We need a safety cap for the 10 and 20 litre carboys that collect solvent waste under liquid chromatographs. Labs poke tubes through a drilled lid now, so people breathe the vapour and nobody earths the liquid. Plan on 3,000 caps a year at a unit cost of €60 at most, tooling spread over three years.

It goes on the B83 neck: buttress thread, 12.7 mm pitch, 88.29 to 89.18 mm outside, 79 mm at the root, rim about 73 mm across its middle. It takes four waste capillaries of 3.2 mm outside diameter (10 ml/min each) and one soft drain hose of 6.4 to 9 mm bore (0.5 l/min, by gravity). Air leaves through the carbon filter we sell separately, which has a GL14 stem to DIN 168 and seals on its end. The blind plug we stock has to close the vent too; it wants a 27 x 4 mm port thread. An earth lead with a 4 mm banana plug must reach the liquid through less than 1 megohm, with the contact at least 400 mm below the rim. Bottles get changed with everything connected, so the tubes mustn't twist. It has to close by gloved hand with 6 N m at most. Off the bottle it should stand flat on the bench. Bottles stand close together, so keep it under 115 mm across.

The waste is methanol, acetonitrile, water and dilute acids, at 5 to 40 °C. There's no pressure in use, but with the ports plugged it should hold 50 mbar. Expect 50 N when someone pushes the hose on, 20 N sideways on the hose connection from any direction, 20 N pulling the earth plug out and a 50 N sideways knock on its socket.

## Design

**Turning the cap without turning the tubes**

The tubes settle the layout. A one-piece cap with ports in its lid would twist five tubes and the earth lead by a turn or more on every bottle change. So I split it: a collar carries the thread and turns, and a core carries all the ports and stays still. The collar's 3 mm shoulder sits in a waist in the core, between a 79.5 mm flange below and a 63 mm head above. The waist is 61.2 mm in a 61.8 mm opening, with 0.4 mm of end play. The head catches the shoulder by 0.6 mm all round, so the parts stay together off the bottle.

All ports open upward. A hose connection out of the core's side, 51 mm long from a radius of 31.5 mm, would reach 82 mm from the axis. With the collar's 51 mm on the other side that makes 133 mm, over the 115 mm limit.

The collar is PP, injection moulded. Turned from bar it would start as 507 cm³ and end mostly as chips, which the cost aim won't carry. Its bore narrows from 90.5 mm at the mouth to 89.8 mm at the step, so the largest neck still has 0.6 mm on diameter. The crests at 81.5 mm overlap the smallest neck by 3.4 mm a side. A geared unscrewing mould for 12.7 mm pitch isn't worth buying for 3,000 a year, so the thread forms on a loose core that is unscrewed at the bench. Eighteen ribs give a glove its grip.

The core is PTFE, which resists all the listed media and slides on the collar. PTFE can't be injected. A moulded PP core would need its 42 mm depth cored out and a threaded pin for every port, a costly tool at this volume. I turn and mill it from rod, with parallel ports and stock drills.

**A seal that survives creep**

Bare PTFE clamped on the rim creeps and loosens, so something elastic must follow it. A bare FKM O-ring would do that, but acetonitrile swells FKM, and a perfluoro ring is dear. I hide a bought 70 x 3 mm FKM ring of 60 Shore A in a 2.4 mm groove behind a PTFE lip 0.6 mm thick. The free ring bulges the lip down, and the rim presses it flat, squeezing the ring 0.6/3 = 20%.

The lip has to bend without yielding. A 1.5 mm slit runs inward behind the groove to 59 mm diameter, so the lip bends over 7 mm: 1.5 x 0.6 x 0.6/7² = 1.1% strain. Bending from the groove's floor, only 1.5 mm away, would take 24%.

I estimate 285 N for the squeeze. With friction of 0.15 at the thread and 0.10 at the shoulder, the torque is 285 x (42.8 x 0.20 + 34.8 x 0.10) = 3.4 N m. The thread's lead angle is 2.7°, so it holds itself. At 50 mbar the lift on a 73 mm circle is 21 N, far below the clamping force.

**Seven ports in a 63 mm head**

The vent takes most room. The plug's 27 x 4 mm thread forms a recess 12 mm deep, and the GL14 port goes 16 mm further down from its floor, with about 12 mm of thread and a flat floor for the filter's end. An 8 mm bore leads on down. I set this port 16 mm off the axis, which leaves 1.9 mm of wall outside the recess, below the head's edge radius, and room for the other six beside it.

For the capillaries, a nut with a loose ferrule is the usual answer, but that means 12,000 small ferrules a year to buy and to lose. I make the fitting and ferrule one piece in PFA, which can be injected. It has a 1/4-28 UNF thread and a 36° nose on a 40° seat, so the tip touches first. The tip's wall is 0.43 mm around a 3.25 mm bore, and it closes on the tube as the fitting turns. The ridges under the head stay 1 mm clear of the core, which leaves about one turn for tightening.

The hose barb is moulded in PP with a 1/8 NPT thread, which seals on its flanks and can stop at any angle. At the core's top it is 10.34 mm in a 10.24 mm port. The rim has 0.7 mm to go, so the taper grips (0.7 + 1.56)/0.941 = 2.4 turns before the rim would land. The spout is straight and 51 mm tall, so a sideways pull has no lever to turn it. Leaning 25° away from the earth post, it would turn at about 22 N, and with age at 11 N: I estimate 0.3 N m of grip new and half that after creep. The spout has two cones, with edges of 9.6 and 12.4 mm, for small and large hoses. Its axis is 14 mm from the earth post's. At the wide edge, hose walls up to 14 - 4.85 - 6.2 = 2.95 mm clear the post's sleeve. At the small edge, beside the earth plug, a 9 mm hose with 2 mm walls is 13.6 mm across, which leaves room for a plug up to 14 mm across. The narrowest bore is 4 mm. There 0.5 l/min runs at 0.66 m/s, so a few centimetres of liquid in the hose drive it.

**Reaching the liquid and still standing flat**

A rigid rod reaching 400 mm below the rim would stick out 360 mm under the collar. I use bare 316 wire rope, 0.9 mm thick and 535 mm long, with a small 316 tube crimped on its end as electrode. Off the bottle it lies in loops inside the skirt.

The rope is crimped into a post turned from 316 bar, with the plug socket in its top, so the path is metal throughout: about 0.53 m of rope at 0.36 mm² makes 1 ohm. The socket is blind, so it can't leak. A 7.6 mm land sits in a 7.5 mm reamed bore and seals at any angle, and an M6 stem below holds it down. A 50 N knock 35.5 mm above the core gives 1,775 N mm, or 103 MPa in the solid 5.6 mm shank, about half of 316's yield. The thread relief below is only 4.6 mm thick, though the land takes part of the bending before it. A black HDPE tube covers the post, gripping a knurl that is drawn plain. A bought heat-shrink marker over it carries the earth colours, under a clear sleeve.

**Putting it together**

The ring stretches over the flange's chamfer into its groove. The collar then snaps down over the head, stretching 1.9%. That comes before the barb, while the head is clear. The barb goes in before the post, which leaves only 4 mm beside its grip. With the electrode crimped on, the rope's free end comes up through the earth port, is crimped to the covered post, and the post is screwed in. The fittings go last, then a leak test and a continuity test.

**Check against the brief**

- Neck: thread fit met. The neck's plain height above its thread is unknown. The seal works from 3 to 18 mm with a turn or more engaged; I must measure a neck, and shorten the core if it is taller.
- Width: met, 102 mm. Stands flat: met, as long as the capillaries are cut to end inside the skirt.
- Twist: met while the collar runs free. Over the last 17°, where the ring is squeezed, the rim holds the core barely better than the shoulder drags it, so a hand may have to steady it. That stays open: the shoulder must bear on a smaller circle, to drag less. To be tested.
- Closing torque: 3.4 N m estimated, to be tested. 50 mbar: to be tested.
- Capillaries: 3.2 mm tubes pass with only 0.05 mm to spare, so the moulded bore has to be gauged; grip and sealing to be tested.
- Hose: both ends of the range fit, but a 6.4 mm bore stretches 50% over the first edge, so only soft hose suits. Flow met by the sum above.
- Hose loads: 20 N sideways gives 1,020 N mm at the thread root, 15 MPa; it would yield near 40 N. The 50 N push runs down the spout's axis and doesn't bend it. That sum leaves out the thread's notches and the softer PP at 40 °C, so the barb's strength is to be tested. The PTFE around its 7 mm of thread sees about 6 x 1,090/(10 x 7²) = 13 MPa, near its own yield, with nothing left for creep. The thread must grow to 10 mm in a deeper port, for 6 x 1,120/(10 x 10²) = 6.7 MPa, and the port is then to be tested. Staying put under a sideways pull is met, since the pull runs through the straight spout's axis and can't turn it. Room beside the earth plug is met for plugs up to 14 mm across.
- Filter: GL14 thread met, sealing to be tested. Its stem must reach 28 mm down, and a housing over 36 mm across meets the earth post; other filters need a GL14 extension, which isn't in the model yet. The filter sold for this cap must be measured to see if it needs one.
- Blind plug: thread provided, 8 mm long; sealing to be tested.
- Earth: about 1 ohm, met. The electrode reaches 520 mm below the rim, or the bottle's floor if that comes first: met. The plug pull is met by 13 mm of M6 thread, where 20 N shears the PTFE at about 20/(π x 6 x 13/2) = 0.16 MPa. The knock is met in the shank. Without the land's help the 4.6 mm relief would see 50 x 46.5/9.56 = 243 MPa, above yield, so the land's share has to be worked out, and the land lengthened if it's too small. The relief, and the PTFE around the post at about 4 MPa, are to be tested.
- Media: met by material choice for the plastics; the 316 rope, electrode and post are to be tested in the acids, since chlorides pit them. 5 to 40 °C: sealing to be tested at both ends.
- Cost: not costed, so the €60 isn't shown. Parts, assembly and moulds, the last spread over 9,000 caps, have to be priced before release. The moulded collar, one-piece fittings, shielded FKM ring and bench-unscrewed core serve it.

design.py (build123d, millimetres) builds the pieces and their assembly, and ends with product, the parts list, where each made piece names the folder of its shop programs. Its other words: bodies: what moves as one, the first standing still; joins: how the copies of a body hold; joints: a tree, each at 0 in the pose drawn; flexible: thin and springy; stops: copies that meet at the end of a range; order: each copy with the way it comes from, and how far; show: about six seconds of the product at work; comes_out: pulls right out; yearly: how many are made in a year; spec: the ratings, loads, sizes and flows of such a product.

FILE: design.py
"""Safety waste cap for a B83 carboy: four capillary ports, hose barb, filter port and earth connection."""
from math import copysign, cos, radians, sin, tan

from build123d import *


# Threads: major diameter and pitch
B83_D, B83_PITCH = 89.8, 12.7  # B83, for necks of 88.29 to 89.18 outside and 79 at the root
UNF_D, UNF_PITCH = 6.35, 0.907  # 1/4-28 UNF
NPT_D, NPT_PITCH, NPT_TAPER = 10.24, 0.941, 1 / 16  # 1/8-27 NPT, at its gauge plane
NPT_SIZE = round(NPT_D, 1)  # the one diameter by which the taper tap and both threads are listed
GL14_D, GL14_PITCH = 14.1, 2.5  # DIN 168 GL14 nut thread, for the exhaust filter
STEM_D, STEM_PITCH = 6, 1  # M6

# Collar
COLLAR_H, WALL = 62, 3
BASE_D, BASE_TOP_D, BASE_H = 102, 101.4, 7
SKIRT_D, SKIRT_TOP_D, SKIRT_H = 96.2, 95.2, 40
BAND_D, BAND_TOP_D = 89.6, 88.4
OPENING_D, OPENING_LEAD = 61.8, 0.8  # snaps over the core's head
MOUTH_D, BORE_D, BORE_TOP_D, INSIDE_R = 90.5, 81.2, 80.8, 1.5
HOLLOW_D, HOLLOW_W, HOLLOW_TOP_W, HOLLOW_H = 96.4, 1.6, 1.2, 4  # a groove cores out the base
B83_MINOR, B83_CREST_W, LOAD_FLANK, BACK_FLANK = 81.5, 1.2, 10, 30  # buttress tooth, its load flank on top
B83_FROM, B83_TURNS, RAMP_ANGLE = 1.5, 3.25, 30  # the tooth begins at the mouth and runs out into the step
SHOULDER_R, SKIRT_R, STUD_R, CORNER_R, BLEND_R = 3, 2.2, 1.8, 1, 0.5
RIBS, RIB_D, RIB_CIRCLE_D = 18, 4.6, 95.4
RIB_FOOT, RIB_TOP, RIB_DRAFT, RIB_LEAN = 6, 32.5, 0.7, 0.3
LUG_PAIRS, LUG_SPREAD, LUG_D, LUG_CIRCLE_D = 6, 14, 4.4, 80.4
LUG_FOOT, LUG_TOP, LUG_DRAFT = 61.5, 66.7, 2

# Core, from its foot
CORE_D, CORE_H, CORE_EDGE = 63, 42, 1.5  # the foot meets a rim that stands 3 to 18 above the neck's thread, with a turn or more engaged
CORE_TOP = 82
CORE_Z = CORE_TOP - CORE_H
FLANGE_D, FLANGE_LEAD, WAIST_D, END_PLAY, EDGE_BREAK = 79.5, 1.5, 61.2, 0.4, 0.3
WAIST_TOP = COLLAR_H - CORE_Z
FLANGE_H = WAIST_TOP - WALL - END_PLAY
RING_BORE, RING_CORD, RING_SHORE = 70, 3, 60  # the spring behind the lip; squeezed 18 to 26% by 3 to 5 N m on the collar
LIP_D, LIP_T, GROOVE_W = 78.5, 0.6, 2.4  # the lip keeps solvent off the ring, which bulges it; the B83 rim presses it flat, as drawn
LIP_ROOT_D, SLIT_W = 59, 1.5  # a slit behind the groove lets the lip flex without yielding

# Ports; depths from the core's top
FILTER_X, POST_X, BARB_X = -16, 7.2, 21.2
FITTING_PLACES = [(x, y) for x in (-1.5, 14) for y in (-21, 21)]
RECESS_D, RECESS_MINOR, RECESS_PITCH, RECESS_DEPTH = 27, 25, 4, 12  # threaded for a blind plug
GL14_MINOR, GL14_DEPTH, VENT_D = 12.5, 16, 8  # from the recess's floor; the filter's stem seals on the port's floor
PORT_ROOT_W, PORT_ANGLE = 0.9, 60  # the form of both coarse threads, without its rounded root
PORT_RELIEF, PORT_RELIEF_W = 0.2, 4  # oversize and width of the relief between each thread and its floor
UNF_DEPTH, UNF_DRILL, SEAT_ANGLE, PASSAGE_D = 11, 5.5, 40, 3.4
NPT_DEPTH, NPT_DRILL = 10, 8.8
STEM_DEPTH, STEM_DRILL = 28, 5
POST_BORE, POST_SUNK = 7.5, 11  # reamed; grips the post all round, which seals and locks it however it is turned
POST_DRILL, POST_REAMED = 7.3, POST_SUNK - 0.5

# Capillary fitting, from the core's top
HEAD_D, HEAD_FROM, HEAD_TO, HEAD_EDGE = 8.4, 4, 11, 0.4
FLUTES, FLUTE_R, FLUTE_DEPTH = 4, 2, 0.8
RIDGE_DS, RIDGE_STEP = (7.5, 7.3, 7), 0.9  # the ridges under the head are wider than the thread, and are closed rings
RIDGE_FROM = 1  # finger-tight at 0.1 N m takes 0.35 of this; the rest is left for tightening again
UNF_L, SHANK_D, NOSE_DEPTH = 8.5, 5.3, 14.5
NOSE_D, NOSE_L = 4.1, 1.7  # a cone of 36 degrees: its thin tip closes on the tube, then all of it bears on the seat
TUBE_BORE, TUBE_BORE_TOP, TUBE_MOUTH = 3.25, 3.75, 4.5  # for a capillary of 3.2 (1/8 in)
SEAT_SLOPE = tan(radians(SEAT_ANGLE / 2))
SEAT_TOP = NOSE_DEPTH - (UNF_DRILL - NOSE_D) / 2 / SEAT_SLOPE
SEAT_BOTTOM = NOSE_DEPTH + (NOSE_D - PASSAGE_D) / 2 / SEAT_SLOPE

# Hose barb, from the core's top, 1/8 NPT; takes hoses of 6.4 to 9 bore
# The taper grips 2.4 turns before the rim would land, so its flanks seal; the spout is straight, so a sideways pull can't turn it
NPT_TIP_D, NPT_L = 9.9, 7  # flat roots, 0.6 deep, crush the port's crests, so that it seals dry
RIM_D, RIM_FROM, RIM_TO = 13.4, 0.7, 1.5  # gap under the rim
GRIP_D, GRIP_H, GROOVES, GRIP_GROOVE_W, GRIP_GROOVE_DEPTH = 12, 14.5, 10, 1.6, 0.7
NECK_D = 10.4
CONES = [(12.4, 28), (12.4, 28.5), (8.4, 37), (8.2, 42), (9.6, 42), (9.6, 42.5), (7, 47.5), (6.6, 51)]  # diameter, height
SPOUT_H = CONES[-1][1]
INLET_D, OUTLET_D = 4, 5.2  # one tapered bore, drawn from below

# Ground post, from its shoulder: one piece of steel from the socket to the rope, in a black cover
COVER_D, COVER_WALL, COVER_L = 8, 1.25, 37.5
POST_D, POST_H = 5.6, 35.5  # height above the core
POST_L, POST_Z = POST_H + POST_SUNK, CORE_TOP - POST_SUNK
KNURL_D, KNURL_FROM, KNURL_TO = 5.9, 14, 22  # a diamond knurl under the socket bites into the cover's bore; drawn plain
SOCKET_D, SOCKET_DEPTH, SOCKET_MOUTH = 4, 20, 4.6  # for a 4 mm banana plug
SOCKET_DRILL, SOCKET_DRILL_DEPTH = 3.8, 21
SLOT_W, SLOT_DEPTH = 1.5, 1.5  # for a 5 mm screwdriver
LAND_D, LAND_LEAD_D, LAND_LEAD = 7.6, 7, 1  # seals in the core's bore
STEM_L, STEM_LEAD, RELIEF_D, RELIEF_W = 15, 0.7, 4.6, 2
BARREL_D, BARREL_L, BARREL_BORE, CRIMP_L = 2.5, 7, 1, 6  # crimped on the rope
POST_END = -STEM_L - BARREL_L
MARKER_D, MARKER_WALL, MARKER_L = 8.5, 0.3, 17  # marker and sleeve as shrunk
SLEEVE_D, SLEEVE_WALL, SLEEVE_L = 9.7, 0.65, 19
SLEEVE_TOP = CORE_TOP + COVER_L - 1

# Dip electrode on its limp rope: both pass the earth port, and sink to the floor of a 10 or 20 litre carboy
ELECTRODE_D, ELECTRODE_WALL, ELECTRODE_L = 3, 1, 30
ROPE_D, ROPE_TAIL = 0.9, 28
LOOP_R, LOOP_PITCH, LOOPS = 20, 2.1, 3.5  # on the bench the rope lies in loose loops under the collar


def half_section(*points):
    """The outline of a round feature, from (diameter, height) pairs."""
    with BuildLine() as outline:
        Polyline([(d / 2, z) for d, z in points], close=True)
    return Face(outline.wire())


def corners(sketch, *points):
    """The corners of a half section at these (diameter, height) pairs."""
    return [sketch.vertices().sort_by_distance((d / 2, z, 0))[0] for d, z in points]


def revolved(*points):
    """A round body about Z, from (diameter, height) pairs."""
    with BuildPart() as body:
        with BuildSketch(Plane.XZ):
            add(half_section(*points))
        revolve(axis=Axis.Z)
    return body.part


def helical(pitch, turns, *points):
    """A right-handed ridge about Z, from the (diameter, height) pairs of its section."""
    with BuildPart() as ridge:
        with BuildLine() as path:
            Helix(pitch, turns * pitch, points[0][0] / 2, center=(0, 0, points[0][1]))
        with BuildSketch(Plane.XZ):
            add(half_section(*points))
        sweep(path=path.wire(), is_frenet=True)
    return ridge.part


def drill_point(d):
    return d / 2 / tan(radians(59))


def stud(d, length, draft):
    """A drafted pin with a round end."""
    with BuildPart() as pin:
        with BuildSketch():
            Circle(d / 2)
        extrude(amount=length, taper=draft)
        fillet(pin.edges().sort_by(Axis.Z)[-1], STUD_R)
    return pin.part


def buttress_thread():
    """The B83 tooth, rooted in the skirt's wall, with a ramp at its start."""
    root_d = MOUTH_D + 0.5
    depth, low = (root_d - B83_MINOR) / 2, B83_FROM - B83_CREST_W
    with BuildPart() as tooth:
        add(helical(B83_PITCH, B83_TURNS, (B83_MINOR, B83_FROM), (B83_MINOR, low),
                    (root_d, low - depth * tan(radians(BACK_FLANK))), (root_d, B83_FROM + depth * tan(radians(LOAD_FLANK)))))
        split(bisect_by=Plane.XY)
        with BuildSketch():
            with Locations(Location((root_d / 2 - 0.1, 0), RAMP_ANGLE)):
                Rectangle(2 * depth, 10 * depth, align=(Align.MAX, Align.CENTER))
        extrude(amount=B83_PITCH / 2, mode=Mode.SUBTRACT)
        split(bisect_by=Plane.XY.offset(SKIRT_H - BLEND_R), keep=Keep.BOTTOM)
    return tooth.part


def make_collar():
    step, ceiling = SKIRT_H - WALL, COLLAR_H - WALL
    with BuildPart() as collar:
        with BuildSketch(Plane.XZ) as wall:
            add(half_section(
                (MOUTH_D, 0), (HOLLOW_D - HOLLOW_W, 0), (HOLLOW_D - HOLLOW_TOP_W, HOLLOW_H), (HOLLOW_D + HOLLOW_TOP_W, HOLLOW_H),
                (HOLLOW_D + HOLLOW_W, 0), (BASE_D, 0), (BASE_TOP_D, BASE_H), (SKIRT_D, BASE_H), (SKIRT_TOP_D, SKIRT_H),
                (BAND_D, SKIRT_H), (BAND_TOP_D, COLLAR_H), (OPENING_D, COLLAR_H), (OPENING_D, ceiling + OPENING_LEAD),
                (OPENING_D + OPENING_LEAD, ceiling), (BORE_TOP_D, ceiling), (BORE_D, step), (B83_D, step)))
            fillet(corners(wall, (BAND_TOP_D, COLLAR_H)), SHOULDER_R)
            fillet(corners(wall, (SKIRT_TOP_D, SKIRT_H), (BORE_D, step)), SKIRT_R)
            fillet(corners(wall, (B83_D, step)), INSIDE_R)
            fillet(corners(wall, (BORE_TOP_D, ceiling), (BASE_TOP_D, BASE_H), (SKIRT_D, BASE_H)), CORNER_R)
            fillet(corners(wall, (BAND_D, SKIRT_H), (HOLLOW_D - HOLLOW_TOP_W, HOLLOW_H), (HOLLOW_D + HOLLOW_TOP_W, HOLLOW_H)), BLEND_R)
        revolve(axis=Axis.Z)
        with PolarLocations(RIB_CIRCLE_D / 2, RIBS, start_angle=-90):
            with Locations(Location((0, 0, RIB_FOOT), (0, -RIB_LEAN, 0))):
                add(stud(RIB_D, RIB_TOP - RIB_FOOT, RIB_DRAFT))
        for side in (-1, 1):
            with Locations((0, 0, LUG_FOOT)):
                with PolarLocations(LUG_CIRCLE_D / 2, LUG_PAIRS, start_angle=side * LUG_SPREAD / 2):
                    add(stud(LUG_D, LUG_TOP - LUG_FOOT, LUG_DRAFT))
            fillet(collar.edges(Select.NEW), BLEND_R)
        add(buttress_thread())
    return collar.part


def threaded_port(major, minor, pitch, depth):
    """The room of a blind port with a coarse thread, from its chamfered mouth down to its relief."""
    wide, relief = major + PORT_RELIEF, PORT_RELIEF_W - depth
    root, lead = PORT_ROOT_W / 2, (wide - minor) / 2
    mouth = root + lead * tan(radians(PORT_ANGLE / 2))
    turn = helical(pitch, 1, (major, -root), (major, root), (major - 2 * lead, mouth), (major - 2 * lead, -mouth))
    with BuildPart() as port:
        add(revolved((0, 0), (wide, 0), (minor, -lead), (minor, relief), (wide, relief), (wide, -depth), (0, -depth)))
        for k in range(int(depth / pitch) + 1):
            with Locations((0, 0, -k * pitch)):
                add(turn)
        split(bisect_by=Plane.XY.offset(-depth))
    return port.part


def make_core():
    groove_top, slit_top = LIP_T + GROOVE_W, LIP_T + SLIT_W
    capillary_port = revolved((0, 0), (UNF_D, 0), (UNF_D, -UNF_DEPTH), (UNF_DRILL, -UNF_DEPTH), (UNF_DRILL, -SEAT_TOP),
                              (PASSAGE_D, -SEAT_BOTTOM), (PASSAGE_D, -CORE_H), (0, -CORE_H))
    hose_port = revolved((0, 0), (NPT_D, 0), (NPT_D - NPT_DEPTH * NPT_TAPER, -NPT_DEPTH), (NPT_DRILL, -NPT_DEPTH),
                         (NPT_DRILL, -CORE_H), (0, -CORE_H))
    with BuildPart() as core:
        with BuildSketch(Plane.XZ) as blank:
            add(half_section(
                (0, 0), (LIP_D, 0), (LIP_D, LIP_T), (LIP_ROOT_D, LIP_T), (LIP_ROOT_D, slit_top), (RING_BORE, slit_top),
                (RING_BORE, groove_top), (FLANGE_D, groove_top), (FLANGE_D, FLANGE_H), (WAIST_D, FLANGE_H),
                (WAIST_D, WAIST_TOP), (CORE_D, WAIST_TOP), (CORE_D, CORE_H), (0, CORE_H)))
            fillet(corners(blank, (CORE_D, CORE_H)), CORE_EDGE)
            chamfer(corners(blank, (FLANGE_D, FLANGE_H)), FLANGE_LEAD)
        revolve(axis=Axis.Z)
        with Locations((FILTER_X, 0, CORE_H)):
            Hole(VENT_D / 2)
            add(threaded_port(RECESS_D, RECESS_MINOR, RECESS_PITCH, RECESS_DEPTH), mode=Mode.SUBTRACT)
            with Locations((0, 0, -RECESS_DEPTH)):
                add(threaded_port(GL14_D, GL14_MINOR, GL14_PITCH, GL14_DEPTH), mode=Mode.SUBTRACT)
        with Locations((POST_X, 0, CORE_H)):
            CounterBoreHole(STEM_DRILL / 2, STEM_D / 2, STEM_DEPTH)
            CounterBoreHole(POST_DRILL / 2, POST_BORE / 2, POST_REAMED, POST_SUNK)
        with Locations((BARB_X, 0, CORE_H)):
            add(hose_port, mode=Mode.SUBTRACT)
        with Locations([(x, y, CORE_H) for x, y in FITTING_PLACES]):
            add(capillary_port, mode=Mode.SUBTRACT)
    return core.part


def make_seal_ring():
    with BuildPart() as ring:
        Torus((RING_BORE + RING_CORD) / 2, RING_CORD / 2)
    return ring.part


def fitting_bore():
    return revolved((0, -NOSE_DEPTH), (TUBE_BORE, -NOSE_DEPTH), (TUBE_BORE_TOP, HEAD_TO - 1), (TUBE_MOUTH, HEAD_TO), (0, HEAD_TO))


def make_fitting():
    """Hollow screw with its own ferrule: the nose seats first, and the take-up closes it on the tube."""
    ridges = [(d, RIDGE_FROM + (k + share) * RIDGE_STEP) for k, crest in enumerate(RIDGE_DS)
              for d, share in ((UNF_D, 0), (crest, 0.2), (crest, 0.7))]
    with BuildPart() as fitting:
        with BuildSketch(Plane.XY.offset(HEAD_FROM)):
            Circle(HEAD_D / 2)
        extrude(amount=HEAD_TO - HEAD_FROM)
        chamfer(fitting.edges().filter_by(GeomType.CIRCLE), HEAD_EDGE)
        with BuildSketch(Plane.XY.offset(HEAD_FROM)):
            with PolarLocations(HEAD_D / 2 - FLUTE_DEPTH + FLUTE_R, FLUTES, start_angle=180 / FLUTES):
                Circle(FLUTE_R)
        extrude(amount=HEAD_TO - HEAD_FROM, mode=Mode.SUBTRACT)
        with BuildSketch(Plane.XZ):
            add(half_section(
                (0, -NOSE_DEPTH), (NOSE_D, -NOSE_DEPTH), (SHANK_D - 0.1, NOSE_L - NOSE_DEPTH), (SHANK_D, -UNF_L),
                (UNF_D, 0.5 - UNF_L), *ridges, (UNF_D, RIDGE_FROM + len(RIDGE_DS) * RIDGE_STEP), (UNF_D, HEAD_FROM), (0, HEAD_FROM)))
        revolve(axis=Axis.Z)
        add(fitting_bore(), mode=Mode.SUBTRACT)
    return fitting.part


def make_hose_barb():
    taper = [(NPT_TIP_D + (NPT_L + z) * NPT_TAPER, z) for z in (0.8 - NPT_L, RIM_FROM)]
    with BuildPart() as barb:
        with BuildSketch(Plane.XY.offset(RIM_TO)):
            Circle(GRIP_D / 2)
            # the grooves open toward the two mould halves
            for place in PolarLocations((GRIP_D + GRIP_GROOVE_W) / 2 - GRIP_GROOVE_DEPTH, GROOVES, 180 / GROOVES).local_locations:
                with Locations(place.position + Vector(0, copysign(GRIP_D / 2, place.position.Y))):
                    SlotCenterToCenter(GRIP_D, GRIP_GROOVE_W, rotation=90, mode=Mode.SUBTRACT)
        extrude(amount=GRIP_H - RIM_TO)
        add(revolved((0, -NPT_L), (NPT_TIP_D - 1.6, -NPT_L), *taper, (RIM_D, RIM_FROM), (RIM_D, RIM_TO), (0, RIM_TO)))
        add(revolved((0, GRIP_H), (NECK_D, GRIP_H), (NECK_D, CONES[0][1]), *CONES, (0, SPOUT_H)))
        fillet(barb.faces().sort_by(Axis.Z)[-1].outer_wire().edges(), 0.4)
        add(revolved((0, -NPT_L), (OUTLET_D, -NPT_L), (INLET_D, SPOUT_H), (0, SPOUT_H)), mode=Mode.SUBTRACT)
    return barb.part


def make_ground_post():
    socket = revolved((0, 0), (SOCKET_MOUTH, 0), (SOCKET_D, (SOCKET_D - SOCKET_MOUTH) / 2), (SOCKET_D, -SOCKET_DEPTH),
                      (SOCKET_DRILL, -SOCKET_DEPTH), (SOCKET_DRILL, -SOCKET_DRILL_DEPTH), (0, -SOCKET_DRILL_DEPTH - drill_point(SOCKET_DRILL)))
    rope_hole = revolved((0, 0), (BARREL_BORE + EDGE_BREAK, 0), (BARREL_BORE, EDGE_BREAK / 2), (BARREL_BORE, CRIMP_L),
                         (0, CRIMP_L + drill_point(BARREL_BORE)))
    with BuildPart() as post:
        with BuildSketch(Plane.XZ) as rod:
            add(half_section((0, POST_END), (BARREL_D, POST_END), (BARREL_D, -STEM_L), (STEM_D, -STEM_L), (STEM_D, -RELIEF_W),
                             (RELIEF_D, -RELIEF_W), (RELIEF_D, 0), (LAND_LEAD_D, 0), (LAND_D, LAND_LEAD), (LAND_D, POST_SUNK),
                             (POST_D, POST_SUNK), (POST_D, POST_L), (0, POST_L)))
            chamfer(corners(rod, (STEM_D, -STEM_L)), STEM_LEAD)
            chamfer(corners(rod, (POST_D, POST_L)), EDGE_BREAK)
        revolve(axis=Axis.Z)
        with Locations((0, 0, POST_L)):
            add(socket, mode=Mode.SUBTRACT)
            Box(COVER_D, SLOT_W, 2 * SLOT_DEPTH, mode=Mode.SUBTRACT)
        with Locations((0, 0, POST_END)):
            add(rope_hole, mode=Mode.SUBTRACT)
    return post.part


def tube(d, wall, length):
    with BuildPart() as piece:
        with BuildSketch():
            Circle(d / 2)
            Circle(d / 2 - wall, mode=Mode.SUBTRACT)
        extrude(amount=length)
    return piece.part


def make_post_cover():
    return tube(COVER_D, COVER_WALL, COVER_L)


def make_earth_marker():
    return tube(MARKER_D, MARKER_WALL, MARKER_L)


def make_clear_sleeve():
    return tube(SLEEVE_D, SLEEVE_WALL, SLEEVE_L)


def make_dip_electrode():
    return tube(ELECTRODE_D, ELECTRODE_WALL, ELECTRODE_L)


def make_electrode_rope():
    """From the electrode on the floor, round the loops and up into the post."""
    with BuildPart() as rope:
        with BuildLine() as path:
            tail = Line((LOOP_R, -ROPE_TAIL, ELECTRODE_D / 2), (LOOP_R, 0, ELECTRODE_D / 2))
            loops = Helix(LOOP_PITCH, LOOPS * LOOP_PITCH, LOOP_R, center=(0, 0, ELECTRODE_D / 2))
            rise = Spline(loops @ 1, (POST_X, 0, CORE_Z), tangents=(loops % 1, (0, 0, 1)), tangent_scalars=(2, 1))
            Line(rise @ 1, (POST_X, 0, POST_Z + POST_END + CRIMP_L))
        with BuildSketch(Plane(tail @ 0, z_dir=tail % 0)):
            Circle(ROPE_D / 2)
        sweep(path=path.wire())
    return rope.part


def thread(male, d, pitch, z0, z1, x=0, y=0):
    return {"male": male, "d": d, "pitch": pitch, "from": [x, y, z0], "to": [x, y, z1]}


if __name__ == "__main__":
    fitting = make_fitting()
    assembly = Compound(children=[
        Location((0, 0, CORE_Z)) * make_core(),  # Core-1
        Location((0, 0, CORE_Z + LIP_T + GROOVE_W / 2)) * make_seal_ring(),  # Seal ring-1
        Location((0, 0, 0)) * make_collar(),  # Collar-1
        Location((BARB_X, 0, CORE_TOP)) * make_hose_barb(),  # Hose barb-1
        Location((POST_X, 0, POST_Z)) * make_ground_post(),  # Ground post-1
        Location((POST_X, 0, CORE_TOP)) * make_post_cover(),  # Post cover-1
        Location((POST_X, 0, SLEEVE_TOP - MARKER_L)) * make_earth_marker(),  # Earth marker-1
        Location((POST_X, 0, SLEEVE_TOP - SLEEVE_L)) * make_clear_sleeve(),  # Clear sleeve-1
        Location((0, 0, 0)) * make_electrode_rope(),  # Electrode rope-1
        Location((LOOP_R, 0, ELECTRODE_D / 2), (90, 0, 0)) * make_dip_electrode(),  # Dip electrode-1
        *[Location((x, y, CORE_TOP)) * fitting for x, y in FITTING_PLACES],  # Fitting
    ])

UP, DOWN = [0, 0, 1], [0, 0, -1]
FITTINGS = list(enumerate(FITTING_PLACES, 1))
SPOUT_TIP = [BARB_X, 0, CORE_TOP + SPOUT_H]
TEST_BAR = 0.05

product = {
    "name": "Safety waste bottle cap B83",
    "yearly": 3000,
    # Filter, blind plugs for unused ports, tubes and earth lead are accessories
    "pieces": {
        "Core": {"folder": "core", "material": "PTFE", "finish": "#f3f3f3 plastic", "threads": [
            thread(False, STEM_D, STEM_PITCH, CORE_H - POST_SUNK, CORE_H - STEM_DEPTH, POST_X),
            thread(False, NPT_SIZE, NPT_PITCH, CORE_H, CORE_H - NPT_DEPTH, BARB_X),
            *[thread(False, UNF_D, UNF_PITCH, CORE_H, CORE_H - UNF_DEPTH, x, y) for x, y in FITTING_PLACES]]},
        "Seal ring": {"bought": f"ORING {RING_BORE}x{RING_CORD} FKM {RING_SHORE} Shore A", "material": "rubber FKM", "finish": "black rubber"},
        "Collar": {"folder": "collar", "material": "PP", "finish": "#e6e6e2 plastic"},
        "Hose barb": {"folder": "hose_barb", "material": "PP", "finish": "#273c60 plastic",
                      "threads": [thread(True, NPT_SIZE, NPT_PITCH, RIM_FROM, -NPT_L)]},
        "Ground post": {"folder": "ground_post", "material": "stainless steel 316", "finish": "stainless steel",
                        "threads": [thread(True, STEM_D, STEM_PITCH, -RELIEF_W, -STEM_L)]},
        "Post cover": {"folder": "post_cover", "material": "HDPE", "finish": "black plastic"},
        "Earth marker": {"bought": f"heat-shrink sleeve 12.7/6.4 x {MARKER_L}, thin wall, yellow-green polyolefin",
                         "material": "LDPE", "finish": "#c4d445 plastic", "flexible": True},
        "Clear sleeve": {"bought": f"heat-shrink sleeve 12.7/6.4 x {SLEEVE_L}, clear polyolefin",
                         "material": "LDPE", "finish": "clear", "flexible": True},
        "Electrode rope": {"bought": f"wire rope {ROPE_D} mm 7x19, bare 316, 535 long", "material": "stainless steel 316",
                           "finish": "stainless steel", "grams": 2, "flexible": True},
        "Dip electrode": {"folder": "dip_electrode", "material": "stainless steel 316", "finish": "stainless steel"},
        "Fitting": {"folder": "fitting", "material": "PFA", "finish": "#4a94f0 plastic",
                    "threads": [thread(True, UNF_D, UNF_PITCH, RIDGE_FROM, -UNF_L)]},
    },
    "bodies": {"core": ["Core-1"], "collar": ["Collar-1"], **{f"fitting {n}": [f"Fitting-{n}"] for n, _ in FITTINGS}},
    "joins": [["Collar-1", "Core-1", "snap"], ["Ground post-1", "Core-1", "press"], ["Post cover-1", "Ground post-1", "press"],
              ["Earth marker-1", "Post cover-1", "press"], ["Clear sleeve-1", "Earth marker-1", "press"],
              ["Ground post-1", "Electrode rope-1", "crimp"], ["Dip electrode-1", "Electrode rope-1", "crimp"]],
    "joints": [
        # On a neck the turning collar also draws the whole cap down by one pitch a turn; the neck is left out
        {"name": "swivel", "type": "hinge", "on": "core", "moves": "collar", "at": [0, 0, COLLAR_H - WALL / 2], "axis": UP},
        # 0 is where the nose meets its seat; the last turn, which deforms the nose, is left out of the range
        *[{"name": f"loosen {n}", "type": "screw", "on": "core", "moves": f"fitting {n}", "at": [x, y, CORE_TOP], "axis": UP,
           "pitch": UNF_PITCH, "range": [0, round(360 * UNF_L / UNF_PITCH)], "comes_out": True} for n, (x, y) in FITTINGS],
    ],
    "stops": [{"joint": f"loosen {n}", "at": 0, "between": [f"Fitting-{n}", "Core-1"]} for n, _ in FITTINGS],
    "order": [
        {"put": ["Core-1"]},
        {"put": ["Seal ring-1"], "from": UP, "travel": 45},
        {"put": ["Collar-1"], "from": UP, "travel": 90},
        {"put": ["Hose barb-1"], "from": UP, "travel": 20},
        # The rope's end is drawn up through the port, and the post is crimped on above the core before it is screwed in
        {"group": "electrode", "steps": [{"put": ["Electrode rope-1"]}, {"put": ["Dip electrode-1"], "from": [0, -1, 0], "travel": 30}]},
        {"put": ["@electrode"], "from": DOWN, "travel": 60},
        {"group": "post", "steps": [
            {"put": ["Ground post-1"]},
            {"put": ["Post cover-1"], "from": UP, "travel": 40},
            {"put": ["Earth marker-1"], "from": UP, "travel": 25},
            {"put": ["Clear sleeve-1"], "from": UP, "travel": 25}]},
        {"put": ["@post"], "from": UP, "travel": 70},
        {"put": [f"Fitting-{n}" for n, _ in FITTINGS], "from": UP, "travel": 70},
    ],
    "show": [
        {"move": {"swivel": -720}, "seconds": 3},
        {"move": {f"loosen {n}": 1440 for n, _ in FITTINGS}, "seconds": 1.5},
        {"move": {f"loosen {n}": 0 for n, _ in FITTINGS}, "seconds": 1.5},
    ],
    "spec": {
        "size": [BASE_D, BASE_D, 133], "grams": 420, "bar": TEST_BAR, "range_c": [5, 40],
        "loads": [{"on": "Hose barb-1", "newtons": 50, "way": DOWN, "at": SPOUT_TIP},
                  {"on": "Hose barb-1", "newtons": 20, "way": [1, 0, 0], "at": SPOUT_TIP},
                  {"on": "Ground post-1", "newtons": 20, "way": UP, "at": [POST_X, 0, CORE_TOP + POST_H]},
                  {"on": "Ground post-1", "newtons": 50, "way": [0, -1, 0], "at": [POST_X, 0, CORE_TOP + POST_H]}],
        "wetted": ["Core-1", "Hose barb-1", "Ground post-1", "Electrode rope-1", "Dip electrode-1", *[f"Fitting-{n}" for n, _ in FITTINGS]],
        "meets": ["methanol", "acetonitrile", "water", "dilute acids"],
        "mates": [
            ["Collar-1", "B83 buttress thread", [0, 0, 0], DOWN],
            ["Core-1", "GL14", [FILTER_X, 0, CORE_TOP - RECESS_DEPTH], UP],
            ["Core-1", "1/8 NPT", [BARB_X, 0, CORE_TOP], UP],
            ["Ground post-1", "banana socket 4", [POST_X, 0, CORE_TOP + POST_H], UP],
            ["Hose barb-1", "hose barb 6.4 to 9", SPOUT_TIP, UP],
            *[[f"Fitting-{n}", "capillary 3.2", [x, y, CORE_TOP + HEAD_TO], UP] for n, (x, y) in FITTINGS]],
        "flows": [
            {"of": "solvent", "bar": TEST_BAR, "in": [BARB_X, 0, CORE_TOP + SPOUT_H - 1], "out": [BARB_X, 0, CORE_Z + 1], "bore": 3.5},
            {"of": "air", "bar": TEST_BAR, "in": [FILTER_X, 0, CORE_Z + 1], "out": [FILTER_X, 0, CORE_TOP - 1], "bore": 7},
            *[{"of": "solvent", "bar": TEST_BAR, "in": [x, y, CORE_TOP + HEAD_TO - 1], "out": [x, y, CORE_Z + 1], "bore": 3.2}
              for x, y in FITTING_PLACES]],
    },
}
